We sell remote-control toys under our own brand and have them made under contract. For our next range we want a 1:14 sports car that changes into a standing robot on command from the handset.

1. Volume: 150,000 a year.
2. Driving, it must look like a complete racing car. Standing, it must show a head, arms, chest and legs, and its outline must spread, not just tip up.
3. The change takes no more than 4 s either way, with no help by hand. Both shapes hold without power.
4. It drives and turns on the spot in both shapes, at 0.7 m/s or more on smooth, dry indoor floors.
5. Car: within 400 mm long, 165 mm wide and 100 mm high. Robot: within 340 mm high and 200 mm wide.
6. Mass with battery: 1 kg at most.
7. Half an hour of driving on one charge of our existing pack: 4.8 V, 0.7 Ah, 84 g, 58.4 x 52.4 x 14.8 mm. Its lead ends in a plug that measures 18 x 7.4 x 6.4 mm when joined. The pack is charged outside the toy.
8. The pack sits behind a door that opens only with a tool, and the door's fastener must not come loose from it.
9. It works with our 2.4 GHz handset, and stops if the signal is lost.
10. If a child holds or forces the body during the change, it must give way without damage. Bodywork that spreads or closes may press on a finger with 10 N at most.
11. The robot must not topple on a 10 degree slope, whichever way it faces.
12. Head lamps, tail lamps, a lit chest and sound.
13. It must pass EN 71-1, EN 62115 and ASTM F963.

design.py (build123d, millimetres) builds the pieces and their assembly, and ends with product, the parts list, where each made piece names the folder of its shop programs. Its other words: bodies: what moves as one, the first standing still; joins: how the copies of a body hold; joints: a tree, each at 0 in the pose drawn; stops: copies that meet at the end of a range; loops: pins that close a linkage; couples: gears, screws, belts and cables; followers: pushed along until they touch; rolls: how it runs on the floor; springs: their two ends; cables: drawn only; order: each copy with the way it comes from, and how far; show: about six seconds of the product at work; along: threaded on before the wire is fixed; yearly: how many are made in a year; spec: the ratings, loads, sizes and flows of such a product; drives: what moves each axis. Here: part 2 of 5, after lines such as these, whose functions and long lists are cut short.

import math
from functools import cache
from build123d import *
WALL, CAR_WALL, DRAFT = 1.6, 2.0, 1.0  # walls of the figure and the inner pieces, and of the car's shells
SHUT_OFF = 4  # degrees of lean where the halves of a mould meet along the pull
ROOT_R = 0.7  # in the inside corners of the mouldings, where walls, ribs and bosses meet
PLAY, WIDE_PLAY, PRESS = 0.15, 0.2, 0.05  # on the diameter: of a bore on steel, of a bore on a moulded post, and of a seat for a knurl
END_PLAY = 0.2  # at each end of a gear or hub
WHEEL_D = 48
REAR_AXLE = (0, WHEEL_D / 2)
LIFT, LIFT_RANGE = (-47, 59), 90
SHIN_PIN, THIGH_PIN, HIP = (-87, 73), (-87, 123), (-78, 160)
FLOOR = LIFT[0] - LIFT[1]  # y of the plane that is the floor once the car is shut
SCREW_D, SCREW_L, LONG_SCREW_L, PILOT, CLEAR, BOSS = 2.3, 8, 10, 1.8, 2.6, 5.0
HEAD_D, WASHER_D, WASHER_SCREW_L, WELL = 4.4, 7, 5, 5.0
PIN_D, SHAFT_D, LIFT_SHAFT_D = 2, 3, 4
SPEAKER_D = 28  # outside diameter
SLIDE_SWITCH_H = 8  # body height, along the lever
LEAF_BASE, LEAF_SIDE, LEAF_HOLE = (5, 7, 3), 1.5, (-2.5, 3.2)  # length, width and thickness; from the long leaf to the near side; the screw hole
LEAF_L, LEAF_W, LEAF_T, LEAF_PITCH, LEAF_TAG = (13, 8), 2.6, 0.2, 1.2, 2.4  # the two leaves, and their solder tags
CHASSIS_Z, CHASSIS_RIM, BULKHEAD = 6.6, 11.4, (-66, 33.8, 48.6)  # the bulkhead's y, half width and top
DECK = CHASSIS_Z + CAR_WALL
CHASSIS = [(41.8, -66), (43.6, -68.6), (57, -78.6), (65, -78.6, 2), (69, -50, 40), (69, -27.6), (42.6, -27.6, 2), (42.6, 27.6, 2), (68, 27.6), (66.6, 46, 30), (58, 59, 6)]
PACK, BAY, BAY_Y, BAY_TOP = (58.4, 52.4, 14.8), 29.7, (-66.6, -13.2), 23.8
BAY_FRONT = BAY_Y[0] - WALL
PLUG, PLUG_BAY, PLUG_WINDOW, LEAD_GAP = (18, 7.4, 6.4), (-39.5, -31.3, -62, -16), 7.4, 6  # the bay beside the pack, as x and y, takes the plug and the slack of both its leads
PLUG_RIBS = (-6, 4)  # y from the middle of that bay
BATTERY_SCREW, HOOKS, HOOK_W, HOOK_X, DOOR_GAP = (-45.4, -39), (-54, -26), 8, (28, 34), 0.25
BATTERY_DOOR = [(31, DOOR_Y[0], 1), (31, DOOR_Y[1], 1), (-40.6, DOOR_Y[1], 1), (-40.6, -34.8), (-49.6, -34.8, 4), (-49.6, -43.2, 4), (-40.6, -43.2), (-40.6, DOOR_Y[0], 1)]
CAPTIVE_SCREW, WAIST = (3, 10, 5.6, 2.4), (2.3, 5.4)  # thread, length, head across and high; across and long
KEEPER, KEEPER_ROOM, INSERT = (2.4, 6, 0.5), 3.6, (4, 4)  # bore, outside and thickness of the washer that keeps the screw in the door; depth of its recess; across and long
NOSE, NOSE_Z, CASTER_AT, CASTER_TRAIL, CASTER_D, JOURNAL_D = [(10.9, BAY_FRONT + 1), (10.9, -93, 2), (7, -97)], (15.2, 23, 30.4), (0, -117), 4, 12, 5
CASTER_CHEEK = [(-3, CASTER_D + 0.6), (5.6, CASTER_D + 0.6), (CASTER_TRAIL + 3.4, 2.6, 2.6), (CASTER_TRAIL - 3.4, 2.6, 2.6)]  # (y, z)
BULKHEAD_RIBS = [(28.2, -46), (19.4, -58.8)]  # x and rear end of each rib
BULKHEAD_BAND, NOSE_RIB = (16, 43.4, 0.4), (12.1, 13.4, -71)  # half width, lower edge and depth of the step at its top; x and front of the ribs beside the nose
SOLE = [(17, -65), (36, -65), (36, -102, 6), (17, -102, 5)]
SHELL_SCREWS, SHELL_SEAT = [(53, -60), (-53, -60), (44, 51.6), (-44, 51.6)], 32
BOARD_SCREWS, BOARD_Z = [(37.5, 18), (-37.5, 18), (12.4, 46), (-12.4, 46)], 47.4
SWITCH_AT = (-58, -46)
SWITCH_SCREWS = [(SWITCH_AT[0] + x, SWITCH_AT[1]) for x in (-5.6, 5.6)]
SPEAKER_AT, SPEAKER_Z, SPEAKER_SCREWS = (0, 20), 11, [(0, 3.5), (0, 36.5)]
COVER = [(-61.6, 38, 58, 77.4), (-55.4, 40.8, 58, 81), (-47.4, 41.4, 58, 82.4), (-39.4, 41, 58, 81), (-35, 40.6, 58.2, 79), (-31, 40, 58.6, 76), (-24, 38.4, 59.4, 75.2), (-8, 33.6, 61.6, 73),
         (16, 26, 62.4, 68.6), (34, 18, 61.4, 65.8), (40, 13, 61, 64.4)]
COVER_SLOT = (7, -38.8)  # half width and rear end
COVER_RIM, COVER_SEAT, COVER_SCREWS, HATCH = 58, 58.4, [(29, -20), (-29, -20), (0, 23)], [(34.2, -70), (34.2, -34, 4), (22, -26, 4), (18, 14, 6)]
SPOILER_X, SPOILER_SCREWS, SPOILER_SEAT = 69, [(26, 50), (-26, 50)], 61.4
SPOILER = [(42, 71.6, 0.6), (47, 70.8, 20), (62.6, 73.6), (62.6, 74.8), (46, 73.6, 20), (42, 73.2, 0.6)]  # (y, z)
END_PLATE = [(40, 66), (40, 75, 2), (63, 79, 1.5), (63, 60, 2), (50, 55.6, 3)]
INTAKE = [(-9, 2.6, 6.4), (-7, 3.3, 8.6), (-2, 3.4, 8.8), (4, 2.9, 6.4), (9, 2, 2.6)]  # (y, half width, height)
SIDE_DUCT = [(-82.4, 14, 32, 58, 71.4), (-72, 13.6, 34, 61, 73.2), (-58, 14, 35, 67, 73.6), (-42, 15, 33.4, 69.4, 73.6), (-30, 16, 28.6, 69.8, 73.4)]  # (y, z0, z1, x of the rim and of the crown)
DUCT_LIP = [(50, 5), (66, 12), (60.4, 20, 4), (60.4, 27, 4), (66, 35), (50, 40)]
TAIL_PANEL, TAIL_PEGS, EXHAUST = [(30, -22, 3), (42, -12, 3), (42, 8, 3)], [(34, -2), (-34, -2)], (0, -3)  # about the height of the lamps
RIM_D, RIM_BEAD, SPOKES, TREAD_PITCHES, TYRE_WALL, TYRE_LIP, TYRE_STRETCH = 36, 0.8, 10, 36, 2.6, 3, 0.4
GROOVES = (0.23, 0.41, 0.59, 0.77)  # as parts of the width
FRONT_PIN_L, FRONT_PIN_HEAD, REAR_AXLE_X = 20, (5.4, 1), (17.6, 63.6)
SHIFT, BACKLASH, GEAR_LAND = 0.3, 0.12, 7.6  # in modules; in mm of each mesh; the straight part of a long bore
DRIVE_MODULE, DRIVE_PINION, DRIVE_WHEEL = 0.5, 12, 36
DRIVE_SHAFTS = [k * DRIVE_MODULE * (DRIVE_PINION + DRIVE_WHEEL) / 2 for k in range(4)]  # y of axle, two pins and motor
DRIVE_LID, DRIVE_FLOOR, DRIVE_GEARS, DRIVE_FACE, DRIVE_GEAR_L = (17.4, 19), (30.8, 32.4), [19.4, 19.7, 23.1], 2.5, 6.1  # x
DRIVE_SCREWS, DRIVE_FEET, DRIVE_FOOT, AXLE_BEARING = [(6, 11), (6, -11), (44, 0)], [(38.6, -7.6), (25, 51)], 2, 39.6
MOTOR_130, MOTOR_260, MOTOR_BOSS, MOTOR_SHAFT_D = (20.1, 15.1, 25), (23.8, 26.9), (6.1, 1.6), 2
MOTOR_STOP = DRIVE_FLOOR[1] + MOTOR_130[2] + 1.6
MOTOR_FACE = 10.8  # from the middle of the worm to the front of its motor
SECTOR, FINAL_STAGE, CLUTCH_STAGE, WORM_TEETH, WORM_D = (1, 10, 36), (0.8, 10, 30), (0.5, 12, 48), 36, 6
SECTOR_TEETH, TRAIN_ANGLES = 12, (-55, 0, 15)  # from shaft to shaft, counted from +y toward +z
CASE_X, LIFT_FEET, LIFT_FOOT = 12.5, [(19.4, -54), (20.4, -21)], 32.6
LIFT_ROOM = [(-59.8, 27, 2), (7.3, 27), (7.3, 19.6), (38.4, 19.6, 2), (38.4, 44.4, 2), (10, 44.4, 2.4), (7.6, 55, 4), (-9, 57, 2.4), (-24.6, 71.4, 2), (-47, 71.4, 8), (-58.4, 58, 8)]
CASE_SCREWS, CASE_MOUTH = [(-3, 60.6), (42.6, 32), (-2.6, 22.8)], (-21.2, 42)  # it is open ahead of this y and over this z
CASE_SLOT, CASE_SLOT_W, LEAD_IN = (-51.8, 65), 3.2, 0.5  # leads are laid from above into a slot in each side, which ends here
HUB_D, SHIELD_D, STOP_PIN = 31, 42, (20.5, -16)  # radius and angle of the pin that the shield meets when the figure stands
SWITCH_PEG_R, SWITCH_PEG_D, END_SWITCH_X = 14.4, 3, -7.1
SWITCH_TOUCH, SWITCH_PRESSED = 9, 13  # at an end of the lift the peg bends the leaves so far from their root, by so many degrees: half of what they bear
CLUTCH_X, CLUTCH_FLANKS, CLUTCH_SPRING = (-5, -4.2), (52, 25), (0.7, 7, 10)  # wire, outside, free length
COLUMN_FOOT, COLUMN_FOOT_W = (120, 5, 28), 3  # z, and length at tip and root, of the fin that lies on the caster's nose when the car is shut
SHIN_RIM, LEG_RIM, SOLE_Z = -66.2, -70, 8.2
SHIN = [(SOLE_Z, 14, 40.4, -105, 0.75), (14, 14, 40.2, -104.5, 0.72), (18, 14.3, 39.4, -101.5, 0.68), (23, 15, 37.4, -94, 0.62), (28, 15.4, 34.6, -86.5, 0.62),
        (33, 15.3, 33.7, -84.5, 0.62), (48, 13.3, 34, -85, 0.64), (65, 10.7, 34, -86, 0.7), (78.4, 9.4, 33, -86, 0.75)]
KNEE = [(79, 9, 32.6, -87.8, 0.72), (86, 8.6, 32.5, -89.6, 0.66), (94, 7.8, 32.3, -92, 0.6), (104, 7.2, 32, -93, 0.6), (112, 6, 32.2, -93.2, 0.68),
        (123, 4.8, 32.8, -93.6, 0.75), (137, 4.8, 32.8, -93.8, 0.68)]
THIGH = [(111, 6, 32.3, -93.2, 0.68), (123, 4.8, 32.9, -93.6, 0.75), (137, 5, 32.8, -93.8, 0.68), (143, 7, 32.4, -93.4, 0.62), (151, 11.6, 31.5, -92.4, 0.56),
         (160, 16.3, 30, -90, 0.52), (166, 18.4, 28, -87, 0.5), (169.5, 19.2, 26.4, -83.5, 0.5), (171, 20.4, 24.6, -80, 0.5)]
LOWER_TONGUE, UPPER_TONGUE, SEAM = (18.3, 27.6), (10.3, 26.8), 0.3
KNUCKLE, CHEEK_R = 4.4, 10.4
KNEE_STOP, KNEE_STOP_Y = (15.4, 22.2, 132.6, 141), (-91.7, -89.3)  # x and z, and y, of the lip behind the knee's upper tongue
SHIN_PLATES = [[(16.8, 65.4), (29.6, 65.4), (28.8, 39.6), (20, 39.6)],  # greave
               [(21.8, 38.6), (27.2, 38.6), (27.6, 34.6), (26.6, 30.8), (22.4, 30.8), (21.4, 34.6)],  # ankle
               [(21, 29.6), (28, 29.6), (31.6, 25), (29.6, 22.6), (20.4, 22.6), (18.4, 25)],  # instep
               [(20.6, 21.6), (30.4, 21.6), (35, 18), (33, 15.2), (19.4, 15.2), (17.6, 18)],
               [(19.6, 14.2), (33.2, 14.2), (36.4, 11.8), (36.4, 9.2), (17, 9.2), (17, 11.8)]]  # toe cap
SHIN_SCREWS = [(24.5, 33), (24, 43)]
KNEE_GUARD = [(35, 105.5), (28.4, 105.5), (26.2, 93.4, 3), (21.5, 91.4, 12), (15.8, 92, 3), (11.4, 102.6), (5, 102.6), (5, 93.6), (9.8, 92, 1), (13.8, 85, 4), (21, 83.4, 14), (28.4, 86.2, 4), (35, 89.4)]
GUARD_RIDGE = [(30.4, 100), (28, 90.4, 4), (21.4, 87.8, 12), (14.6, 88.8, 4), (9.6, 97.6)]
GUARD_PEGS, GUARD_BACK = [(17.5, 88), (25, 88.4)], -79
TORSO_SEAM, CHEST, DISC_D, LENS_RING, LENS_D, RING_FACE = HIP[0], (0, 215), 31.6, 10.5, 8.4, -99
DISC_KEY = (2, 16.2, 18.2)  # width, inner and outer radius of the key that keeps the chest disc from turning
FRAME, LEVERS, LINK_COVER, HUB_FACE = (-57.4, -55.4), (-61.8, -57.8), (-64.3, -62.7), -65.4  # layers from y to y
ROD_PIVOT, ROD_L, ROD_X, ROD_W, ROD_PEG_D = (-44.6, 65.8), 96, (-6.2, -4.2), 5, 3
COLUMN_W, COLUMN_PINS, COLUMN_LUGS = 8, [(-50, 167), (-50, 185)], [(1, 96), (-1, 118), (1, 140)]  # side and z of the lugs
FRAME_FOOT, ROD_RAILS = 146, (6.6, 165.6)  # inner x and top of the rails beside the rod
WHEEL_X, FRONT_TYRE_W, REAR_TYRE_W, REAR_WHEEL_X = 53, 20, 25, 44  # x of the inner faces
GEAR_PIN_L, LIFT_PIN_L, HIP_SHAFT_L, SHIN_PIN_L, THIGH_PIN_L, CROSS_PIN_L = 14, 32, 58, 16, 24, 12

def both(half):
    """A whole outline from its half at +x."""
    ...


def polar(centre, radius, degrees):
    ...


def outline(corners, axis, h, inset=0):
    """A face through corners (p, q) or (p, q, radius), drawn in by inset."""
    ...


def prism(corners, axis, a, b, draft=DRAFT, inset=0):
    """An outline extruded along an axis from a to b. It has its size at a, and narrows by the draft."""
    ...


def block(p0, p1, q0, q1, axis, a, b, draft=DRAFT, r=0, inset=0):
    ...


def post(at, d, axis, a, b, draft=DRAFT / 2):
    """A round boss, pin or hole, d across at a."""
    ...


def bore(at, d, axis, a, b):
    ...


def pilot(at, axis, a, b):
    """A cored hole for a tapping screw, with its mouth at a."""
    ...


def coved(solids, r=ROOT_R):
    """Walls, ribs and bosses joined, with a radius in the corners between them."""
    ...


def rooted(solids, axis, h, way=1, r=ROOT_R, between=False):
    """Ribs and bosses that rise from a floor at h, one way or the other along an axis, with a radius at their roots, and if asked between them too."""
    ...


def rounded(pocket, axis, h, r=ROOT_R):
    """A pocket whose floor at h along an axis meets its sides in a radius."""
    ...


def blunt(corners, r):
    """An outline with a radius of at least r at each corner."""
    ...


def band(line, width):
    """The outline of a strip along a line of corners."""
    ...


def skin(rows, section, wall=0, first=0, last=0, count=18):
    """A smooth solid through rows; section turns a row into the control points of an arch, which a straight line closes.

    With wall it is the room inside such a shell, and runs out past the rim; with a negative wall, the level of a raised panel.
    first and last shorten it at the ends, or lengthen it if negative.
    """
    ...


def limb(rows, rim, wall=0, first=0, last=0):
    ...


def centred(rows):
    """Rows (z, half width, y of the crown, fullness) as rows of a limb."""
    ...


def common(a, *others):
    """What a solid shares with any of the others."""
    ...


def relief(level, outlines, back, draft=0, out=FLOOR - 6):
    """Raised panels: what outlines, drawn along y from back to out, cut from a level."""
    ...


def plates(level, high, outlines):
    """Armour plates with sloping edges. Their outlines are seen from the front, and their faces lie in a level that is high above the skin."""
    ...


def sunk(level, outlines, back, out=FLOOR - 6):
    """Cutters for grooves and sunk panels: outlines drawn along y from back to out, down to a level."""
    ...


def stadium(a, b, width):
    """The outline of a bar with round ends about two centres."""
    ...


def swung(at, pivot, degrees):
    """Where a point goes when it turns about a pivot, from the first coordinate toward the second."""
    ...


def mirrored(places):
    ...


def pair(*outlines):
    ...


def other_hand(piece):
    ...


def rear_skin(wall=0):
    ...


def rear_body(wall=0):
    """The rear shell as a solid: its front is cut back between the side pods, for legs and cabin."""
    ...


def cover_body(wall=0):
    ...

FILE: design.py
def make_engine_cover():
    """It lies over the hatch in the deck; its apron closes the front, and column, rod and leads pass through its slot."""
    y, (half, end) = COVER[0][0], COVER_SLOT
    with BuildPart() as cover:
        add(cover_body())
        add([block(-12, 12, at, at + 3, "z", 62, 80, 0, 1) - cover_body(0.5) for at in range(-20, 20, 8)], mode=Mode.SUBTRACT)  # louvres
        add(cover_body(WALL), mode=Mode.SUBTRACT)
        add(rear_skin(-0.05) - block(-33.8, 33.8, -70, -57, "z", 0, 80, 0), mode=Mode.SUBTRACT)
        add(block(-33.6, 33.6, y + 0.02, y + WALL - 0.2, "z", COVER_RIM + 0.2, BULKHEAD[2] + 0.4, 0.5))
        add(common(cover_body(WALL / 2), *(post(at, BOSS, "z", COVER_SEAT, 80, -0.5) for at in COVER_SCREWS)))
        add([post(at, BOSS, "z", COVER_SEAT, COVER_SEAT + 4.6, -0.5) for at in COVER_SCREWS])
        add([pilot(at, "z", COVER_SEAT, COVER_SEAT + SCREW_L - 1) for at in COVER_SCREWS], mode=Mode.SUBTRACT)
        add(block(-half, half, -70, end, "z", 40, 90, 0, 1.5), mode=Mode.SUBTRACT)
    return cover.part


def make_spoiler():
    with BuildPart() as spoiler:
        add(prism(SPOILER, "x", -SPOILER_X - 0.8, SPOILER_X + 0.8, 0))
        for side in (1, -1):
            x0, x1 = sorted((side * SPOILER_X, side * (SPOILER_X + 1.7)))
            add(prism(END_PLATE, "x", x0, x1, 0) & (block(x0, x1, 30, 70, "z", 73, 50) + block(x0, x1, 30, 70, "z", 73, 82)))
        add([post(at, BOSS + 0.4, "z", 72.6, SPOILER_SEAT, DRAFT) for at in SPOILER_SCREWS] + [block(x - 0.9, x + 0.9, y - 5, y + 7, "z", 72.9, SPOILER_SEAT + 0.3) for x, y in SPOILER_SCREWS])
        add([pilot(at, "z", SPOILER_SEAT, SPOILER_SEAT + SCREW_L) for at in SPOILER_SCREWS], mode=Mode.SUBTRACT)
    return spoiler.part


def intake_section(y, half, high):
    return [Vector(x, y * (1 - 0.004 * z), z) for x, z in both([(half, 0), (0.96 * half, 0.45 * high), (0.4 * half, high), (0, 1.04 * high)])]


def make_deck_intake():
    with BuildPart() as intake:
        add(skin(INTAKE, intake_section, count=10))
        add([block(-1.4, 1.4, y0, y1, "z", 0, top, 4, 0.9) for y0, y1, top in ((-7, -1.8, 5), (1.8, 6, 2.8))], mode=Mode.SUBTRACT)
        add(post((0, 0), 2, "z", 0, -2.4))
    return intake.part


def duct_section(y, z0, z1, rim, crown):
    half, deep = (z1 - z0) / 2, crown - rim
    return [Vector(rim + out, y + out * 0.03 * (-56 - y) / 26, z0 + half + z) for z, out in both([(half, 0), (half - 0.5, 0.78 * deep), (0.6 * half, deep), (0, deep)])]


@cache
def make_left_side_duct():
    """The air duct on the flank ahead of a rear wheel; its lip wraps round the front of the pod."""
    with BuildPart() as duct:
        add(skin(SIDE_DUCT, duct_section, count=10))
        add(rear_body(-0.05), mode=Mode.SUBTRACT)
        add(skin(SIDE_DUCT, duct_section, 1.3, 1.6, 24, 10), mode=Mode.SUBTRACT)
        add(prism(DUCT_LIP, "y", -90, -70, 0), mode=Mode.SUBTRACT)
        add(block(50, 66, -70, -20, "z", 0, 50, 0), mode=Mode.SUBTRACT)
    return duct.part


def make_right_side_duct():
    return other_hand(make_left_side_duct())


def make_tail_lens():
    """Three round lamps in a row, on a plate"""
    with BuildPart() as lens:
        add(prism(stadium((0, -6.4), (0, 6.4), 7.4), "z", 0, 1.2))
        add([post((0, y), 5.6, "z", 1.2, 3.9, 12) for y in (-6.4, 0, 6.4)])
        add([post((0, y), 3.5, "z", 0, 2.7, 5) for y in (-6.4, 0, 6.4)], mode=Mode.SUBTRACT)
    return lens.part


def make_tail_panel():
    """The grille of the tail, with four exhaust pipes in a ring"""
    pipes = [polar(EXHAUST, 4.2, 45 + 90 * k) for k in range(4)]
    with BuildPart() as panel:
        add(prism(both(TAIL_PANEL), "z", 0, WALL))
        add([block(x - 12, x + 12, y, y + 1.6, "z", WALL - 0.5, WALL, 0) for x in (-26, 26) for y in (-10, -6.4, 0.8, 4.4)], mode=Mode.SUBTRACT)
        add(post(EXHAUST, 20, "z", WALL, 2.8, 10) - bore(EXHAUST, 16.6, "z", 0, 4))
        add([*(post(at, 5.4, "z", WALL, 3.6, 2) for at in pipes), *(post(at, 2.5, "z", 0, -2.4) for at in TAIL_PEGS)])
        add([post(at, 3.2, "z", 3.6, 1.2, 2) for at in pipes], mode=Mode.SUBTRACT)
    return panel.part


def chassis_hollows(wall=0):
    """What the lower half of the mould forms: the bays for pack and plug, the rebate for their door, and the screw wells. With wall, the skin round them."""
    low, (outer, inner, front, rear), corner = CHASSIS_Z - 1 + (wall > 0) * 1.2, PLUG_BAY, ROOT_R + 0.3
    if wall:
        bays = [block(*bay, "z", low, BAY_TOP + wall, 0.5, 0, -wall) for bay in ((-BAY, BAY, *BAY_Y), PLUG_BAY)]
    else:  # two ribs across its bay keep the plug down on the door
        ends = [front, *(plug_middle()[1] + rib + side for rib in PLUG_RIBS for side in (-0.55, 0.55)), rear]
        cells = [(-BAY, BAY, *BAY_Y), *((outer, inner, *y) for y in zip(ends[::2], ends[1::2]))]
        bays = [block(*PLUG_BAY, "z", low, DECK + PLUG[2] + 0.1, 0.5, corner), *(rounded(block(*cell, "z", low, BAY_TOP, 0.5, corner), "z", BAY_TOP) for cell in cells)]
    return [*bays, block(inner - 1, 1 - BAY, rear - LEAD_GAP, rear - 0.2, "z", low, BAY_TOP - 2, 0.5, 0, -wall / 2),
            prism(BATTERY_DOOR, "z", low, DECK + wall, 0.5, -DOOR_GAP - 0.8 * wall),
            *(post(at, WELL + 0.8 + 2 * wall, "z", low, SHELL_SEAT - WALL + wall, DRAFT) for at in SHELL_SCREWS)]


def hook_windows():
    """The door's hooks pass through these windows in the side of the bay."""
    return [block(BAY - 1, BATTERY_DOOR[0][0] + DOOR_GAP + 0.1, y - HOOK_W / 2 - 0.6, y + HOOK_W / 2 + 0.6, "z", CHASSIS_Z, DECK + 3, SHUT_OFF) for y in HOOKS]


def hook_seats():
    """Behind the windows the hooks lie on the deck."""
    return [block(BAY + 1.2, HOOK_X[1] + 1, y - HOOK_W / 2 - 0.3, y + HOOK_W / 2 + 0.3, "z", DECK, BAY_TOP + 3, -0.6) for y in HOOKS]


def plug_middle():
    x0, x1, y0, y1 = PLUG_BAY
    return (x0 + x1) / 2, (y0 + y1) / 2


def bulkhead_face(z):
    return BULKHEAD[0] + (z - CHASSIS_Z) * math.tan(math.radians(0.6))


def nose_body(wall=0):
    low, middle, top = NOSE_Z
    steps = [(both([(NOSE[0][0], NOSE[0][1] - 0.4 * wall), *NOSE[1:]]), top), (both([(7.4, -90), (5.3, CASTER_AT[1] - 5.2, 4.9)]), middle)]
    if wall < WALL:
        root, tongue = (prism(plan, "z", low - wall, high - wall, DRAFT, wall) for plan, high in steps)
    else:
        root, tongue = (rounded(prism(blunt(plan, wall + ROOT_R + 0.4), "z", low - wall, high - wall, DRAFT, wall), "z", high - wall) for plan, high in steps)
    return root + tongue


def make_chassis():
    y, half, top = BULKHEAD
    (x, sy), (left, right, front, _) = SWITCH_AT, PLUG_BAY
    (bay, plug_bay, lead_gap, rebate, *wells), roof = chassis_hollows(WALL), BAY_TOP + WALL
    bulkhead = block(-half, half, y, y + 2.2, "z", CHASSIS_Z, top, 0.6)
    ribs = [block(rib - 1, rib + 1, y + 1, end, "z", BAY_TOP + 1, top, 0.6) & prism([(y, BAY_TOP), (end, BAY_TOP), (end, LIFT_FOOT), (y + 3, top - 1), (y, top - 1)], "x", -50, 50, 0) for rib, end in mirrored(BULKHEAD_RIBS)]
    with BuildPart() as chassis:
        add(prism(both(CHASSIS), "z", CHASSIS_Z, CHASSIS_RIM))
        add(rounded(prism(both([*CHASSIS[:2], *blunt(CHASSIS[2:], WALL + ROOT_R + 0.3)]), "z", DECK, CHASSIS_RIM + 1, -DRAFT, WALL), "z", DECK), mode=Mode.SUBTRACT)
        add([bay, plug_bay, lead_gap, rebate, *wells, *(prism(c, "z", CHASSIS_Z, SOLE_Z - 0.1) for c in pair(SOLE)), nose_body(), bulkhead])
        add(common(prism(both(CHASSIS), "z", DECK, top, 0, WALL / 2), rooted([bay, plug_bay, *wells], "z", DECK, between=True), rooted([rebate], "z", DECK)))
        add(rooted([bulkhead, *ribs], "z", roof, r=0.5, between=True) & block(-BAY, BAY, *BAY_Y, "z", roof, top, 0, 0, 0.4 - WALL))  # less than ROOT_R, for the heads of the shins' screws
        add(block(-BULKHEAD_BAND[0], BULKHEAD_BAND[0], y - 2, bulkhead_face(BULKHEAD_BAND[1]) + BULKHEAD_BAND[2], "z", BULKHEAD_BAND[1], top, -0.6), mode=Mode.SUBTRACT)
        add([block(*sorted((s * NOSE_RIB[0], s * NOSE_RIB[1])), NOSE_RIB[2], y + 1, "z", CHASSIS_Z, NOSE_Z[2], 0.55) for s in (1, -1)])
        add(common(rooted([bay], "z", SOLE_Z - 0.1), *(prism(c, "z", CHASSIS_Z, DECK + 1) for c in pair(SOLE))))
        add(coved([bulkhead, block(-NOSE[0][0] + 0.3, NOSE[0][0] - 0.3, NOSE[0][1] - 1, y + 1, "z", BAY_TOP + 1, NOSE_Z[2], 0.6)]))  # ties the nose to the bulkhead
        add([block(foot - 0.9, foot + 0.9, y + 2, at, "z", BAY_TOP + 1, LIFT_FOOT - 0.3, 0.6) for foot, at in mirrored(LIFT_FEET[:1])])
        add(prism([(BAY_FRONT, CHASSIS_Z), (y, CHASSIS_Z), (y, NOSE_Z[0] + 0.5), (BAY_FRONT - 0.3, NOSE_Z[0] + 0.5)], "x", -10.4, 10.4, 0))
        add(rooted([post(BATTERY_SCREW, KEEPER[1] + 3, "z", DECK, DECK + CAPTIVE_SCREW[1] - 0.2)], "z", DECK + WALL))
        add(rooted([post(at, BOSS + 0.8, "z", BAY_TOP + 1, LIFT_FOOT) for at in mirrored(LIFT_FEET)], "z", roof))
        add(rooted([post(at, BOSS + 0.6, "z", DECK, REAR_AXLE[1] - DRIVE_FOOT / 2) for at in mirrored(DRIVE_FEET)] + [post(at, BOSS + 0.6, "z", DECK, BOARD_Z) for at in BOARD_SCREWS], "z", DECK))
        add(rooted([block(*sorted((s * MOTOR_STOP, s * (MOTOR_STOP + 1.9))), DRIVE_SHAFTS[-1] - 3, DRIVE_SHAFTS[-1] + 3, "z", DECK, 26.6, 0.5) for s in (1, -1)], "z", DECK))  # behind the motors
        add(rooted([post(SPEAKER_AT, SPEAKER_D + 2.8, "z", DECK, SPEAKER_Z + 1.1), *(post(at, BOSS - 0.4, "z", DECK, SPEAKER_Z + 1.1) for at in SPEAKER_SCREWS)], "z", DECK))
        add(rooted([block(x - 4.9, x + 4.9, sy - 7.8, sy + 7.8, "z", DECK, DECK + 5), *(post(at, BOSS, "z", DECK, DECK + SLIDE_SWITCH_H) for at in SWITCH_SCREWS)], "z", DECK))
        add([*chassis_hollows(), nose_body(WALL), *hook_windows(), *hook_seats(), block(left + 0.2, right - 0.2, front + 0.2, front + 0.2 + PLUG_WINDOW, "z", BAY_TOP - 1, BAY_TOP + 3, 0)], mode=Mode.SUBTRACT)
        add(post(CASTER_AT, JOURNAL_D + 4.4, "z", NOSE_Z[0], NOSE_Z[1] - 1, -DRAFT))
        add([post(CASTER_AT, JOURNAL_D + WIDE_PLAY, "z", NOSE_Z[0], 30), post(CASTER_AT, WASHER_D + 0.4, "z", NOSE_Z[1] - 1.6, 30)], mode=Mode.SUBTRACT)
        add([bore(SPEAKER_AT, SPEAKER_D + 0.2, "z", SPEAKER_Z, 15), rounded(bore(SPEAKER_AT, SPEAKER_D - 4, "z", DECK, 15), "z", DECK)], mode=Mode.SUBTRACT)
        add([prism(stadium((-w, SPEAKER_AT[1] + k), (w, SPEAKER_AT[1] + k), 2), "z", 0, 12, 0) for k, w in ((-8, 6), (-4, 9), (0, 10), (4, 9), (8, 6))], mode=Mode.SUBTRACT)
        add([block(x - 3.55, x + 3.55, sy - 6.45, sy + 6.45, "z", DECK, 20, -0.5), block(x - 2, x + 2, sy - 4.5, sy + 4.5, "z", 0, 12, 0)], mode=Mode.SUBTRACT)
        add([pilot(at, "z", z, z - SCREW_L + 0.6) for places, z in ((mirrored(LIFT_FEET), LIFT_FOOT), (mirrored(DRIVE_FEET), REAR_AXLE[1] - DRIVE_FOOT / 2), (BOARD_SCREWS, BOARD_Z), (SWITCH_SCREWS, DECK + SLIDE_SWITCH_H)) for at in places], mode=Mode.SUBTRACT)
        add([post(BATTERY_SCREW, d, "z", DECK - 0.1, DECK + deep, draft) for d, deep, draft in (
            (KEEPER[1] + 0.6, KEEPER_ROOM, 0.6), (INSERT[0] - PRESS, KEEPER_ROOM + INSERT[1], 0), (CAPTIVE_SCREW[0] + 0.4, CAPTIVE_SCREW[1] - 1.4, 0.6))], mode=Mode.SUBTRACT)
        add([pilot(at, "z", SPEAKER_Z + 1.1, 0) for at in SPEAKER_SCREWS] + [bore(at, CLEAR, "z", 20, SHELL_SEAT) for at in SHELL_SCREWS], mode=Mode.SUBTRACT)
        add([bore(at, CLEAR, "y", y, y + 3) for at in mirrored(SHIN_SCREWS)], mode=Mode.SUBTRACT)
    return chassis.part


def make_battery_door():
    """It hooks into the chassis on the left; its one screw stays in it, behind a washer."""
    root, tip = HOOK_X
    hook = [(root, DECK - 1), (BATTERY_DOOR[0][0] - 0.05, DECK - 1), (BATTERY_DOOR[0][0] - 0.05, DECK + 0.1), (tip - 1, DECK + 0.1), (tip, DECK + 0.6), (tip - 0.2, DECK + 1.7), (root + 1, DECK + 1.7), (root, DECK)]
    with BuildPart() as door:
        add(prism(BATTERY_DOOR, "z", CHASSIS_Z, DECK))
        add([prism(hook, "y", y - HOOK_W / 2, y + HOOK_W / 2, 0) for y in HOOKS])
        add(bore(BATTERY_SCREW, CAPTIVE_SCREW[0] + 0.4, "z", 0, 12), mode=Mode.SUBTRACT)
    return door.part


def make_caster_fork():
    """Drawn on the floor under its swivel."""
    z = CASTER_D / 2
    with BuildPart() as fork:
        add(block(-3.9, 3.9, -3.6, 5.6, "z", CASTER_D + 0.5, NOSE_Z[0] - 0.8, r=0.6))
        add([post((0, 0), 7, "z", NOSE_Z[0] - 0.8, NOSE_Z[0]), post((0, 0), JOURNAL_D, "z", NOSE_Z[0], NOSE_Z[1] - 1.4)])
        add(common(prism(CASTER_CHEEK, "x", -5, 5, 0), *(prism(c, "y", -9, 9, 0) for c in pair([(1.8, CASTER_D + 0.6), (3.9, CASTER_D + 0.6), (4, z), (3.9, 0), (1.95, 0)]))))
        add([post((CASTER_TRAIL, z), 4.4, "x", s * 3.6, s * 6.7, 2) for s in (1, -1)])
        add([bore((CASTER_TRAIL, z), PIN_D - PRESS, "x", -8, 8), pilot((0, 0), "z", NOSE_Z[1], NOSE_Z[0] - 0.4)], mode=Mode.SUBTRACT)
    return fork.part


def make_caster_wheel():
    with BuildPart() as wheel:
        Cylinder(CASTER_D / 2, 3.2)
        fillet(wheel.edges().filter_by(GeomType.CIRCLE), 1.2)
        Hole((PIN_D + PLAY) / 2)
    return wheel.part


def tyre(width):
    """A hollow tyre about z from 0 to width, with four grooves and rows of blocks."""
    r, bead = WHEEL_D / 2, RIM_D / 2 - TYRE_STRETCH
    with BuildPart() as rubber:
        with BuildSketch(Plane.XZ):
            add(outline([(bead, 0.5), (r - 2.6, 0, 6), (r, 0.3, 2.2), (r, width - 0.3, 2.2), (r - 2.6, width, 6), (bead, width - 0.5)], "z", 0))
            add(outline([(bead - 1, TYRE_LIP), (r - TYRE_WALL, TYRE_LIP, 1.6), (r - TYRE_WALL, width - TYRE_LIP, 1.6), (bead - 1, width - TYRE_LIP)], "z", 0), mode=Mode.SUBTRACT)
            with Locations(*[(r, f * width) for f in GROOVES]):
                Rectangle(1.4, 0.9, mode=Mode.SUBTRACT)
        revolve(axis=Axis.Z)
        for low, high, turn in zip((-0.1, *GROOVES), (*GROOVES, 1.1), (0, 0.5, 0.25, 0.5, 0)):
            with Locations((0, 0, width * (low + high) / 2)):
                with PolarLocations(r, TREAD_PITCHES, turn * 360 / TREAD_PITCHES):
                    Box(1.1, 0.8, width * (high - low), mode=Mode.SUBTRACT)
    return rubber.part


def rim(width, hub_from, hub_to, hole):
    """A ten-spoke rim about z, its outer face at width; the band in the middle keeps the tyre on."""
    r, face, lip = RIM_D / 2, width - 1, TYRE_LIP + 0.05
    with BuildPart() as wheel:
        with BuildSketch(Plane.XZ):
            Polygon((r - 1.3, 0.6), (r, 0.6), (r, lip), (r + RIM_BEAD, lip), (r + RIM_BEAD + 0.15, width / 2), (r + RIM_BEAD, width - lip), (r, width - lip), (r, width - 0.4),
                    (r - 1.4, width - 0.4), (r - 1.7, face - 2), align=None)
        revolve(axis=Axis.Z)
        add(post((0, 0), 7.6, "z", face - 2, hub_from, DRAFT))
        add(post((0, 0), 10, "z", face - 2, face, 10))
        add([prism([swung(c, (0, 0), 360 / SPOKES * k) for c in ((3, -1.1), (r - 1, -0.9), (r - 1, 0.9), (3, 1.1))], "z", face - 2, face - 0.2, 8) for k in range(SPOKES)])
        add(bore((0, 0), hole, "z", hub_from, hub_to), mode=Mode.SUBTRACT)
    return wheel.part


def make_front_tyre():
    return tyre(FRONT_TYRE_W)


def make_rear_tyre():
    return tyre(REAR_TYRE_W)


def make_front_rim():
    return rim(FRONT_TYRE_W, 6.2, FRONT_TYRE_W, SHAFT_D + PLAY)


def make_rear_rim():
    with BuildPart() as wheel:
        add(rim(REAR_TYRE_W, 0, REAR_TYRE_W - 5, SHAFT_D - PRESS))
        add(post((0, 0), SHAFT_D + 0.2, "z", 0, 11, 0.6), mode=Mode.SUBTRACT)  # lead-in to the seat
    return wheel.part


def make_front_pin():
    """A headed pin, knurled where it is pressed into the door; z = 0 is under its head."""
    with BuildPart() as pin:
        add([bore((0, 0), SHAFT_D, "z", 0, -FRONT_PIN_L), bore((0, 0), FRONT_PIN_HEAD[0], "z", 0, FRONT_PIN_HEAD[1])])
        chamfer(pin.edges().group_by(Axis.Z)[0], 0.3)
        fillet(pin.edges().group_by(Axis.Z)[-1], 0.4)
    return pin.part


def make_rear_axle():
    """Knurled at both ends, for gear and rim."""
    with BuildPart() as axle:
        add(bore((0, 0), SHAFT_D, "z", 0, REAR_AXLE_X[1] - REAR_AXLE_X[0]))
        chamfer(axle.edges().filter_by(GeomType.CIRCLE), 0.3)
    return axle.part


def gear(module, teeth, z0, z1, shift, count=None, first=0, backlash=BACKLASH):
    """Involute teeth about z, the first on +x or at the angle first; with count, only a sector of so many."""
    pitch, base = module * teeth / 2, module * teeth / 2 * math.cos(math.radians(20))
    root, tip = pitch - (1.25 - shift) * module, pitch + (0.95 + shift) * module
    roll = lambda r: math.sqrt(max(r * r / base ** 2 - 1, 0)) - math.acos(min(base / r, 1))
    half = lambda r: math.degrees((math.pi / 2 + 2 * shift * math.tan(math.radians(20)) - backlash / 2 / module) / teeth + roll(pitch) - roll(r))
    radii, edges, ends = [max(base, root), (max(base, root) + tip) / 2, tip], [], []
    for k in range(count or teeth):
        middle = first + 360 * k / teeth
        up, down = ([Vector(*polar((0, 0), r, middle + way * half(r)), z0) for r in radii] for way in (-1, 1))
        feet = [Vector(*polar((0, 0), root, middle + way * half(radii[0])), z0) for way in (-1, 1)]
        edges += [Edge.make_three_point_arc(*up), Edge.make_line(up[-1], down[-1]), Edge.make_three_point_arc(*down)]
        edges += [Edge.make_line(foot, flank[0]) for foot, flank in zip(feet, (up, down)) if root < base]
        ends += feet
    ends += [Vector(0, 0, z0)] * 2 if count else []
    edges += [Edge.make_line(a, b) for a, b in zip(ends[1::2], ends[2::2] + ends[:1])]
    return Solid.extrude(Face(Wire(edges)), (0, 0, z1 - z0))


def meshing(angle, teeth, other, toward):
    """The angle of a gear with other teeth that meshes with one at angle, lying toward that way from it."""
    return toward + 180 + 180 / other + (toward - angle) * teeth / other


def make_drive_gear():
    with BuildPart() as wheel:
        add(gear(DRIVE_MODULE, DRIVE_PINION, 0, DRIVE_GEAR_L - DRIVE_FACE, SHIFT))
        add(gear(DRIVE_MODULE, DRIVE_WHEEL, DRIVE_GEAR_L - DRIVE_FACE, DRIVE_GEAR_L, -SHIFT))
        add(bore((0, 0), PIN_D + PLAY, "z", 0, DRIVE_GEAR_L), mode=Mode.SUBTRACT)
    return wheel.part


def make_axle_gear():
    with BuildPart() as wheel:
        add([gear(DRIVE_MODULE, DRIVE_WHEEL, 0.2, 3.2, -SHIFT), bore((0, 0), 9, "z", -0.3, 0.2), post((0, 0), 5, "z", 3.2, 8)])
        add(bore((0, 0), SHAFT_D - PRESS, "z", -1, 8), mode=Mode.SUBTRACT)
    return wheel.part


def drive_outline():
    """The inside of a drive case, as (y, z) about the axle."""
    return [(-10, -10.2, 9.9), (1, -10.2), (2.4, -12.6, 2), (9.6, -12.6, 2), (11, -10.2), (45.6, -10.2, 3), (45.6, 10.2, 3), (11, 10.2), (9.6, 12.6, 2), (2.4, 12.6, 2), (1, 10.2), (-10, 10.2, 9.9)]


def can(at, axis, a, b, gain=0, draft=0, r=0):
    """The section of a 130 motor, round with two flats square to its first coordinate; r is the radius of its edge at a."""
    d, flats, _ = MOTOR_130
    sides = post(at, d + 2 * gain, axis, a, b, draft), block(at[0] - flats / 2 - gain, at[0] + flats / 2 + gain, at[1] - d, at[1] + d, axis, a, b, draft)
    barrel, slab = (rounded(side, axis, a, r) if r else side for side in sides)
    return barrel & slab

def make_drive_case():
    """Drawn about the axle. The motor slides into the socket, and the long tube is the axle's outer bearing."""
    seam, (floor, back), motor = DRIVE_LID[1], DRIVE_FLOOR, (DRIVE_SHAFTS[-1], 0)
    (x0, y0), (x1, y1) = DRIVE_FEET
    front_foot, rear_foot = (block(low, high, -DRIVE_FOOT / 2 - 0.06, DRIVE_FOOT / 2 + 0.06, "x", root, x + 2.8, 0.6) for low, high, root, x in ((y0 - 2.9, 0, floor, x0), (46, y1 + 2.9, seam, x1)))
    outside = [can(motor, "x", back - 0.6, back + 14, 1.6, 0.7), post((0, 0), 6.6, "x", back, REAR_WHEEL_X - 0.3), front_foot]
    bearings = [(0, 5, DRIVE_GEARS[0] + 8.3), *((DRIVE_SHAFTS[k], 4.2, DRIVE_GEARS[k] + DRIVE_GEAR_L + END_PLAY) for k in (1, 2))]
    inside = [post(at, BOSS - 0.2, "x", seam, floor, -0.5) for at in DRIVE_SCREWS] + [post((y, 0), d, "x", x, floor, -0.5) for y, d, x in bearings]
    with BuildPart() as case:
        add([coved([prism(drive_outline(), "x", seam, back, 0.5, -1.4), rear_foot]), *outside])
        add(rooted(outside, "x", back) & prism(drive_outline(), "x", seam, back + 1, 0.5, -1.4))
        add(rounded(prism(drive_outline(), "x", seam - 1, floor, 0.5), "x", floor), mode=Mode.SUBTRACT)
        add(rooted(inside, "x", floor, -1) & prism(drive_outline(), "x", seam, floor, 0, -1))
        add([can(motor, "x", back, back + 15, 0.05, -0.6, ROOT_R), bore(motor, 7.6, "x", floor, back), bore((0, 0), SHAFT_D + PLAY, "x", seam, REAR_WHEEL_X)], mode=Mode.SUBTRACT)
        add(post((0, 0), SHAFT_D + 0.6, "x", seam, AXLE_BEARING, 0.6), mode=Mode.SUBTRACT)
        add([post((y, 0), PIN_D + 0.02, "x", back - 0.9, seam, -0.6) for y in DRIVE_SHAFTS[1:3]] + [pilot(at, "x", seam, seam + SCREW_L) for at in DRIVE_SCREWS], mode=Mode.SUBTRACT)
        add([bore(at, CLEAR, "z", -2, 2) for at in DRIVE_FEET], mode=Mode.SUBTRACT)
    return case.part


def make_drive_lid():
    outer, seam = DRIVE_LID
    with BuildPart() as lid:
        add(prism(drive_outline(), "x", seam, outer, DRAFT, -1.4))
        add([post((y, 0), 4.2, "x", seam, x - END_PLAY) for y, x in zip(DRIVE_SHAFTS[1:3], DRIVE_GEARS[1:])] + [post((y, 0), 4.2, "x", outer, outer - 1) for y in DRIVE_SHAFTS[1:3]])
        add([block(16, 38, s * 9.45 - 0.6, s * 9.45 + 0.6, "x", seam, seam + 1.2) for s in (1, -1)])  # lips that locate it in the case
        add([bore((y, 0), PIN_D + 0.05, "x", outer, 25) for y in DRIVE_SHAFTS[1:3]] + [bore((0, 0), SHAFT_D + PLAY, "x", outer, seam)], mode=Mode.SUBTRACT)
        add([bore(at, CLEAR, "x", outer, seam) for at in DRIVE_SCREWS], mode=Mode.SUBTRACT)
        add(bore((0, 0), 9.6, "x", seam - 0.5, seam) - bore((0, 0), 5.4, "x", outer, seam), mode=Mode.SUBTRACT)  # clears the gate of the axle gear
    return lid.part


def lift_shafts():
    """(y, z) of the final gear, the clutch and the worm wheel."""
    places = [LIFT]
    for (module, pinion, wheel), angle in zip((SECTOR, FINAL_STAGE, CLUTCH_STAGE), TRAIN_ANGLES):
        places.append(polar(places[-1], module * (pinion + wheel) / 2, angle))
    return places[1:]


def worm_centre():
    y, z = lift_shafts()[2]
    return y, z - (CLUTCH_STAGE[0] * WORM_TEETH + WORM_D) / 2


def sector_first():
    return TRAIN_ANGLES[0] - (SECTOR_TEETH - 2) * 360 / SECTOR[2]


def stop_pin():
    return polar(LIFT, *STOP_PIN)


def make_lift_column():
    """The lift column with its toothed sector, the peg that works the two end switches, and the fin that it lies on.

    The shield behind it fills the slot in the engine cover against fingers, and its lower edge meets the stop pin.
    """
    y, z = LIFT
    half, back, (foot, tip, root) = COLUMN_W / 2, FRAME[1], COLUMN_FOOT
    edge, sole = STOP_PIN[1] + math.degrees(math.asin(SHAFT_D / 2 / STOP_PIN[0])), FLOOR + NOSE_Z[1]
    beam = [(y - 6, z), (y + 6, z), (y + 4, 120, 200), (y + 1.6, 190, 2), (back, 190), (back, FRAME_FOOT), (y - 6.4, 110, 100)]
    fin = [(y - 6, foot - root / 2), (sole, foot - tip / 2, 1), (sole, foot + tip / 2, 1), (y - 6, foot + root / 2)]
    with BuildPart() as column:
        add(Plane.YZ * Pos(y, z) * gear(SECTOR[0], SECTOR[2], -half, half, -SHIFT, SECTOR_TEETH, sector_first()))
        for s in (1, -1):
            add([prism(beam, "x", 0, s * half, 0.5), prism(fin, "x", 0, s * COLUMN_FOOT_W / 2, 0), post(LIFT, 18, "x", 0, s * half)])
            add(post(LIFT, HUB_D, "x", 0, s * half) & block(y, y + 20, z - 11, z + 20, "x", 0, s * half, 0))
            add(post(LIFT, SHIELD_D, "x", 0, s * half) & prism([LIFT, polar(LIFT, SHIELD_D, edge), polar(LIFT, SHIELD_D, 90)], "x", 0, s * half, 0))
        add([block(y + 1, y + 7.6, high - 2, high + 2, "x", s * 2.4, s * (half - 0.1)) for s, high in COLUMN_LUGS])  # the lamp leads run between these
        pockets = [[(y - 4.4, 68.2), (y + 4.1, 68.2), (y + 3.1, 100), (y - 4.6, 100)], [(y - 4.7, 102), (y + 3, 102), (y + 2.1, 130), (y - 5.6, 130)],
                   [(y - 5.7, 132), (y + 2, 132), (y + 1, 162), (back + 1.7, 162), (back + 1.7, FRAME_FOOT)], [(back + 1.7, 171), (y + 0.7, 171), (y + 0.3, 180.6), (back + 1.7, 180.6)],
                   [polar(LIFT, r, sector_first() + a) for r, a in ((5, 8), (14.6, 4), (14.6, 34), (14.6, 56), (5, 52))],
                   [polar(LIFT, r, sector_first() + a) for r, a in ((5, 86), (14.6, 78), (14.6, 104), (5, 102))],
                   [polar(LIFT, r, a) for r, a in ((9.2, -40), (13.6, -40), (13.6, -14), (9.2, -14))],
                   *([polar(LIFT, r, first + a) for r, a in ((9.2, 2), (19.2, 0), (19.2, 15), (19.2, 30), (9.2, wide))] for first, wide in ((-4, 26), (33, 14)))]
        add([prism(c, "x", s * half, s * 1.1) for c in pockets for s in (1, -1)], mode=Mode.SUBTRACT)
        add([post(LIFT, 14.8, "x", s * half, s * 1.1, DRAFT) - post(LIFT, 7.2, "x", s * half, 0, -DRAFT) for s in (1, -1)], mode=Mode.SUBTRACT)
        add(prism([polar(LIFT, r, sector_first() + a) for r, a in ((6, 44), (14.4, 50), (14.4, 84), (6, 92))], "x", half, 1.1), mode=Mode.SUBTRACT)  # behind the peg
        add([prism(c, "z", FRAME_FOOT, 191, 0) for c in pair([(half - ROOT_R, back - 0.1), (half + 0.1, back - 0.1), (half + 0.1, back + ROOT_R)])], mode=Mode.SUBTRACT)  # clears the roots of the frame's cheeks
        add(post((y, z - SWITCH_PEG_R), SWITCH_PEG_D, "x", -1, END_SWITCH_X - 2))
        add([bore(LIFT, LIFT_SHAFT_D + PLAY, "x", -half, half), bore(COLUMN_PINS[0], SHAFT_D, "x", -half, half)], mode=Mode.SUBTRACT)
        add(prism(stadium(*((COLUMN_PINS[1][0], COLUMN_PINS[1][1] + end) for end in (-0.3, 0.3)), SHAFT_D), "x", -half, half, 0), mode=Mode.SUBTRACT)
    return column.part


def gear_bore(teeth, other):
    """The bore of a long gear: straight under its pinion, so that the teeth keep their depth, and with draft from there to the other end."""
    waist = teeth + math.copysign(GEAR_LAND, other - teeth)
    return bore((0, 0), SHAFT_D + PLAY, "z", teeth, waist) + post((0, 0), SHAFT_D + PLAY, "z", waist, other, -0.55)


def make_final_gear():
    """Like the four pieces that follow it is drawn about z, which lies along the car's x."""
    with BuildPart() as wheel:
        add([gear(*SECTOR[:2], -3.4, 4.6, SHIFT), gear(FINAL_STAGE[0], FINAL_STAGE[2], 4.6, 9.6, -SHIFT)])
        add(post((0, 0), 18, "z", 9.6, 6.8) - post((0, 0), 7, "z", 6, 10), mode=Mode.SUBTRACT)
        add(gear_bore(-3.4, 9.6), mode=Mode.SUBTRACT)
    return wheel.part


def clutch_ridges(gain=0):
    """Six ridges on the face of the clutch, each with a steep and a flat flank; they ride out when the body is forced."""
    low, high = CLUTCH_X
    crest, (steep, flat) = low + 0.1 - gain, ((high - low - 0.1) / math.tan(math.radians(a)) for a in CLUTCH_FLANKS)
    ridge = prism([(0.3 - flat - gain, high), (0.3 - gain, crest), (0.7 + gain, crest), (0.7 + steep + gain, high)], "x", 2.4, 7, 0)
    return [ridge.rotate(Axis.Z, 60 * k) for k in range(6)]


def make_clutch_pinion():
    high = CLUTCH_X[1]
    with BuildPart() as pinion:
        add(clutch_ridges())
        add(bore((0, 0), 10.2, "z", -6, 0) - bore((0, 0), 5.6, "z", -6, 0), mode=Mode.INTERSECT)
        add([post((0, 0), 10.6, "z", high, 4.2, DRAFT), gear(*FINAL_STAGE[:2], 4.2, 10.2, SHIFT)])
        add(gear_bore(10.2, high), mode=Mode.SUBTRACT)
    return pinion.part


def make_clutch_wheel():
    low, high = CLUTCH_X
    with BuildPart() as wheel:
        add([gear(CLUTCH_STAGE[0], CLUTCH_STAGE[2], low - 3, low, -SHIFT), bore((0, 0), 10.2, "z", low, high - 0.05)])
        add([*clutch_ridges(0.03), post((0, 0), 19.6, "z", low - 3, low - 1.4)], mode=Mode.SUBTRACT)
        add(post((0, 0), 5.2, "z", low - 1.4, low - 5))
        add(bore((0, 0), SHAFT_D + PLAY, "z", -12, 0), mode=Mode.SUBTRACT)
    return wheel.part


def make_clutch_spring():
    wire, outer, _ = CLUTCH_SPRING
    with BuildPart() as spring:
        add(bore((0, 0), outer, "z", 0, CLUTCH_X[0] - 1.4 + CASE_X - 0.5))
        Hole(outer / 2 - wire)
    return spring.part


def make_worm_wheel():
    """Its straight teeth are thinned to pass the lead of the worm."""
    with BuildPart() as wheel:
        add([gear(CLUTCH_STAGE[0], WORM_TEETH, -1.8, 1.8, 0, backlash=0.24), post((0, 0), 7.8, "z", -1.8, -4.6, DRAFT), gear(*CLUTCH_STAGE[:2], -8.6, -4.6, SHIFT)])
        add(gear_bore(-8.6, 1.8), mode=Mode.SUBTRACT)
    return wheel.part


def end_switches():
    """Where the two end switches sit; the peg bends the leaves of each at one end of the lift."""
    y, z = LIFT
    touch = swung((SWITCH_TOUCH, -(SWITCH_PEG_D + LEAF_T) / 2), (0, LEAF_PITCH / 2), SWITCH_PRESSED)
    return [Location(Plane((END_SWITCH_X, *peg_at), x_dir=along, z_dir=(side, 0, 0))) * Pos(-touch[0], -touch[1])
            for peg_at, along, side in (((y, z - SWITCH_PEG_R), (0, 0, 1), 1), ((y + SWITCH_PEG_R, z), (0, -1, 0), -1))]


def by_switches(x, y):
    """(y, z) of a place that is given in each end switch's own coordinates."""
    return [tuple((seat * Pos(x, y)).position)[1:] for seat in end_switches()]


def terminal_window(side, gain=0):
    """The terminal block of the lift motor lies in this window, behind the motor."""
    y, z = worm_centre()
    return block(y + MOTOR_FACE + MOTOR_260[1] - 2, 42, z + 4.6, z + 10.6, "x", -side, side * (5.1 + gain), SHUT_OFF, 0, -gain)


def lift_case(side, hubs):
    """A half of the lift case; hubs gives the x at which the bosses of the three gear shafts end. Ribs outside carry the clutch spring, and gussets the feet."""
    inner, outer, end = side * CASE_X, side * (CASE_X + WALL), LIFT_PIN_L / 2 + 0.2
    y, z = worm_centre()
    face, shafts = y + MOTOR_FACE, list(zip([LIFT, *lift_shafts(), stop_pin()], [LIFT_SHAFT_D] + [SHAFT_D] * 4))
    mouths = [COLUMN_W / 2 + END_PLAY, *hubs, CASE_X]
    room, r = blunt(LIFT_ROOM, 1), ROOT_R - 0.2  # the motor leaves no more
    hubs_outside = [post(at, d + 3.4, "x", inner, side * (end + 1)) for at, d in shafts]
    ribs = [prism(band(rib, WALL), "x", inner, side * (end + 0.4), 0.6) for rib in ([at for at, _ in shafts[:-1]], [lift_shafts()[1], stop_pin(), (-27, 68)])]
    feet = [block(foot - 4.4, foot + 4.4, LIFT_FOOT - 0.05, LIFT_FOOT + 13, "x", inner, side * (x + 3), 0.6)
            & prism([(inner, LIFT_FOOT - 1), (side * (x + 4), LIFT_FOOT - 1), (side * (x + 4), LIFT_FOOT + 2), (inner, LIFT_FOOT + 13)], "y", foot - 5, foot + 5, 0)
            - block(foot - 2.8, foot + 2.8, LIFT_FOOT + 2.05, 60, "x", inner, side * 30, -0.6, ROOT_R) for x, foot in LIFT_FEET]
    with BuildPart() as case:
        add(prism(room, "x", 0, outer, 0.5, -WALL + 0.1))
        add(rooted([*hubs_outside, *ribs, *feet], "x", outer, side, r))
        add([post(at, 7.4, "x", 0, side * (SCREW_L if side > 0 else 1.8)) for at in CASE_SCREWS])
        add([rounded(prism(room, "x", -side, inner, 0.5), "x", inner, r), block(-70, CASE_MOUTH[0], CASE_MOUTH[1], 80, "x", -side, inner, SHUT_OFF)], mode=Mode.SUBTRACT)
        add(rooted([post(LIFT, 7, "x", side * mouths[0], inner, -0.5), *(post(at, 5, "x", side * x, inner, -0.5) for at, x in zip(lift_shafts(), hubs) if x < CASE_X)], "x", inner, -side, r))
        add(rooted([block(face - 1.7, face - 0.1, 26, z + 6.4, "x", 0, inner, -0.5), block(face + MOTOR_260[1] + 0.1, face + MOTOR_260[1] + 1.7, 19, 45, "x", 0, inner, -0.5)], "x", inner, -side, r)
            & prism(room, "x", 0, inner, 0, -WALL / 2))  # the motor lies between these
        add([bore((0, z), MOTOR_BOSS[0] + 0.1, "y", face - 3, face + MOTOR_260[1] + 3), terminal_window(side)], mode=Mode.SUBTRACT)
        add([post(at, d + 0.02, "x", side * end, 0, -0.55) for at, d in shafts], mode=Mode.SUBTRACT)
        add([post(at, d + 0.2 + 2 * LEAD_IN, "x", side * x, side * (x + LEAD_IN + 0.2), 45) for (at, d), x in zip(shafts, mouths) if x + 1 < CASE_X or side > 0], mode=Mode.SUBTRACT)
        add(prism(stadium(CASE_SLOT, (CASE_SLOT[0], 80), CASE_SLOT_W), "x", inner - side, outer, 0), mode=Mode.SUBTRACT)
        add([pilot(at, "x", 0, SCREW_L) if side > 0 else bore(at, CLEAR, "x", 0, -SCREW_L) for at in CASE_SCREWS], mode=Mode.SUBTRACT)
        add([bore((side * x, foot), CLEAR, "z", 30, 36) for x, foot in LIFT_FEET], mode=Mode.SUBTRACT)
    return case.part


@cache
def make_left_lift_case():
    return lift_case(1, (9.8, 10.3, 2))


def make_right_lift_case():
    """It has the peg for the rod. Each end switch is screwed to a boss, against a fence."""
    (long, wide, thick), screws = LEAF_BASE, by_switches(*LEAF_HOLE)
    fences = zip(*(by_switches(x, wide - LEAF_SIDE + y) for x, y in ((-long, 0.05), (0, 0.05), (0, 1.3), (-long, 1.3))))
    with BuildPart() as case:
        add(lift_case(-1, (3.6, CASE_X, 8.8)))
        add([rooted([post(ROD_PIVOT, BOSS, "x", ROD_X[0] - END_PLAY, -CASE_X, -0.5)], "x", -CASE_X), post(ROD_PIVOT, ROD_PEG_D, "x", ROD_X[0] - END_PLAY, ROD_X[1] - 0.1)])
        add(rooted([post(at, BOSS, "x", END_SWITCH_X - thick / 2, -CASE_X, -0.5) for at in screws], "x", -CASE_X))
        add(rooted([prism(list(c), "x", -CASE_X, END_SWITCH_X + 0.5, 0.6) for c in fences], "x", -CASE_X))
        add([post(at, BOSS - 1, "x", -CASE_X, -CASE_X - WALL - 1.2) for at in screws])  # they close the screws' holes
        add([pilot(at, "x", END_SWITCH_X - thick / 2, -CASE_X - WALL) for at in screws], mode=Mode.SUBTRACT)
    return case.part


@cache
def make_left_shin():
    """Shin and foot in one, open at the back; the knee piece hinges in the slot at its top."""
    y, z = SHIN_PIN
    with BuildPart() as shin:
        add(limb(SHIN, SHIN_RIM))
        add(plates(limb(SHIN, SHIN_RIM, -0.6), 0.6, SHIN_PLATES))
        add(sunk(limb(SHIN, SHIN_RIM, 0.25), [[(20.6, 63.6), (25.8, 63.6), (25.6, 48.6), (21.6, 48.6)]], -76), mode=Mode.SUBTRACT)
        add(Solid.make_loft([outline([(x0, z0), (x1, z0), (x1, z1), (x0, z1)], "y", h).outer_wire() for x0, x1, z0, z1, h in (
            (13, 32, z - 16, z + 5.2, -72), (15, 29.8, z - 2.2, z + 4.4, y - KNUCKLE / 2))]))  # knuckles
        add(limb(SHIN, SHIN_RIM, WALL, -1, -1), mode=Mode.SUBTRACT)
        add(common(limb(SHIN, SHIN_RIM, WALL / 2), *(post(at, BOSS, "y", bulkhead_face(at[1]) - 0.03, -100, -0.5) for at in SHIN_SCREWS)))
        add([pilot(at, "y", SHIN_RIM + 1, SHIN_RIM - SCREW_L) for at in SHIN_SCREWS], mode=Mode.SUBTRACT)
        add(block(LOWER_TONGUE[0] - SEAM, LOWER_TONGUE[1] + SEAM, z - 6.3, 85, "y", -80, -95, -DRAFT), mode=Mode.SUBTRACT)
        add([shin_slope(), heel_notch()], mode=Mode.SUBTRACT)
        add(bore(SHIN_PIN, PIN_D - PRESS, "x", 5, 36), mode=Mode.SUBTRACT)
    return shin.part


def shin_slope():
    """The shin's top falls away behind the pin, so that the cabin closes over it."""
    return prism([(-82.4, 79), (-60, 63), (-60, 90), (-82.4, 90)], "x", -20, 70, 0)


def heel_notch(gain=0):
    """Room for the front of the battery bay."""
    return block(0, 60, 0, BAY_TOP + WALL + 0.3, "y", BAY_FRONT - 0.2 - gain, -60, -DRAFT, 0, -gain)


def knee_shoulder():
    return [(-100, 112), (-87, 112), (-60, 107), (-60, 145), (-100, 145)]


@cache
def make_left_knee():
    """The link between shin and thigh, with a tongue at each end."""
    y, z = SHIN_PIN
    x0, x1 = UPPER_TONGUE
    with BuildPart() as knee:
        add(limb(KNEE, LEG_RIM))
        add(sunk(limb(KNEE, LEG_RIM, 0.4), [band([(21, 137), (21, 121, 18), (14.5, 110, 12), (10, 106.6)], 1.2)], -80), mode=Mode.SUBTRACT)
        add(limb(KNEE, LEG_RIM, WALL, -1, -1), mode=Mode.SUBTRACT)
        add(prism(knee_shoulder(), "x", 0, 40, 0) - prism(tongue_outline(), "y", -86, -100), mode=Mode.SUBTRACT)
        add(common(limb(KNEE, LEG_RIM, WALL / 2), *(block(x, x + 2, 109, 126.4, "y", -84.4, -96, -0.5) for x in (x0 + 0.2, x1 - 2.2))))  # eyes
        add(block(*LOWER_TONGUE, z - 5.3, 82.6, "y", y + KNUCKLE / 2, y - KNUCKLE / 2, r=0.5))
        add([bore(at, PIN_D + PLAY, "x", 8, 30) for at in (SHIN_PIN, THIGH_PIN)], mode=Mode.SUBTRACT)
        add([post(at, 2.1, "y", -80, -100, 0) for at in GUARD_PEGS], mode=Mode.SUBTRACT)
    return knee.part


def tongue_outline(gap=0):
    x0, x1 = UPPER_TONGUE[0] - gap, UPPER_TONGUE[1] + gap
    return [(x0, 100), (x1, 100), (x1, 133.6 + gap), ((x0 + x1) / 2, 136.6 + gap, 20), (x0, 133.6 + gap)]


@cache
def make_left_knee_guard():
    with BuildPart() as guard:
        add(relief(limb(KNEE, LEG_RIM, -1.6), [KNEE_GUARD], GUARD_BACK, 0.5))
        add(relief(limb(KNEE, LEG_RIM, -2.2), [band(GUARD_RIDGE, 2.2)], GUARD_BACK - 2))
        add(limb(KNEE, LEG_RIM, -0.05), mode=Mode.SUBTRACT)
        add(common(limb(KNEE, LEG_RIM, -0.6), *(post(at, 2, "y", -88.2, -100, 0) for at in GUARD_PEGS)))
    return guard.part


def thigh_end():
    """Behind and below the pin the thigh is cut round, so that the knee can bend."""
    y, z = THIGH_PIN
    return prism([(-100, z - CHEEK_R), (y + 8.4, z - CHEEK_R, CHEEK_R), (-64, z + 34), (-40, z + 34), (-40, 95), (-100, 95)], "x", -20, 60, 0)


@cache
def make_left_thigh():
    """Its lip stops the knee 11 degrees short of straight, so that it always folds forward."""
    y, z = THIGH_PIN
    x0, x1 = UPPER_TONGUE
    with BuildPart() as thigh:
        add(limb(THIGH, LEG_RIM))
        add(plates(limb(THIGH, LEG_RIM, -0.6), 0.6, [[(15, 153), (17.4, 146), (16.8, 139.4), (8.4, 134), (8.4, 141)]]))
        add(sunk(limb(THIGH, LEG_RIM, 0.4), [band([(21, 155.5), (21, 132)], 1.2), band([(15.2, 146.2), (11.6, 142.2)], 0.9), band([(15.6, 142.4), (11.2, 138)], 0.9)], -82), mode=Mode.SUBTRACT)
        add(prism([(24, 168), (29.4, 164.6), (32, 157), (32, 153), (26, 153)], "y", LEG_RIM, -83, 2) - block(0, 27, 140, 175, "y", -60, -100, 0))  # hip plate
        add(limb(THIGH, LEG_RIM, WALL, -1, 3), mode=Mode.SUBTRACT)
        add(common(limb(THIGH, LEG_RIM, WALL / 2), *(block(*x, z - 4, z + 4, "y", y + 3, -96, -0.5) for x in ((4, x0), (x1, 34)))))  # pin seats
        add(common(limb(THIGH, LEG_RIM, WALL / 2), block(*KNEE_STOP, "y", KNEE_STOP_Y[0], -96, -0.5)))
        add(prism(tongue_outline(SEAM + 0.1), "y", -76, -100, -0.5), mode=Mode.SUBTRACT)
        add(block(*KNEE_STOP, "y", *KNEE_STOP_Y))
        add(thigh_end(), mode=Mode.SUBTRACT)
        add([block(x - 1.2, x + 1.2, z - 1.2, z + 1.2, "y", y - 1.6, -100, -DRAFT) for x in (7.6, 29.6)], mode=Mode.SUBTRACT)
        add([bore(THIGH_PIN, PIN_D - PRESS, "x", 0, 40), bore(HIP, SHAFT_D + PLAY, "x", 10, HIP_SHAFT_L / 2 + 0.2)], mode=Mode.SUBTRACT)
    return thigh.part


def make_right_shin():
    return other_hand(make_left_shin())


def make_right_knee():
    return other_hand(make_left_knee())


def make_right_knee_guard():
    return other_hand(make_left_knee_guard())


def make_right_thigh():
    return other_hand(make_left_thigh())


def trunk(chest, belly, wall=0):
    """Half of the torso as a solid, or with wall the room in it."""
    return limb(centred(chest), TORSO_SEAM, wall, wall, -1 if wall else 0) + limb(centred(belly), TORSO_SEAM, wall, 1.5 * wall)


def disc_key(end, play=0, draft=DRAFT):
    """The key at the foot of the chest disc's seat, or with play its notch in the flange."""
    wide, inner, outer = DISC_KEY
    return block(-wide / 2, wide / 2, CHEST[1] - outer, CHEST[1] - inner, "y", RING_FACE + 1.6, end, draft, 0.4, -play)
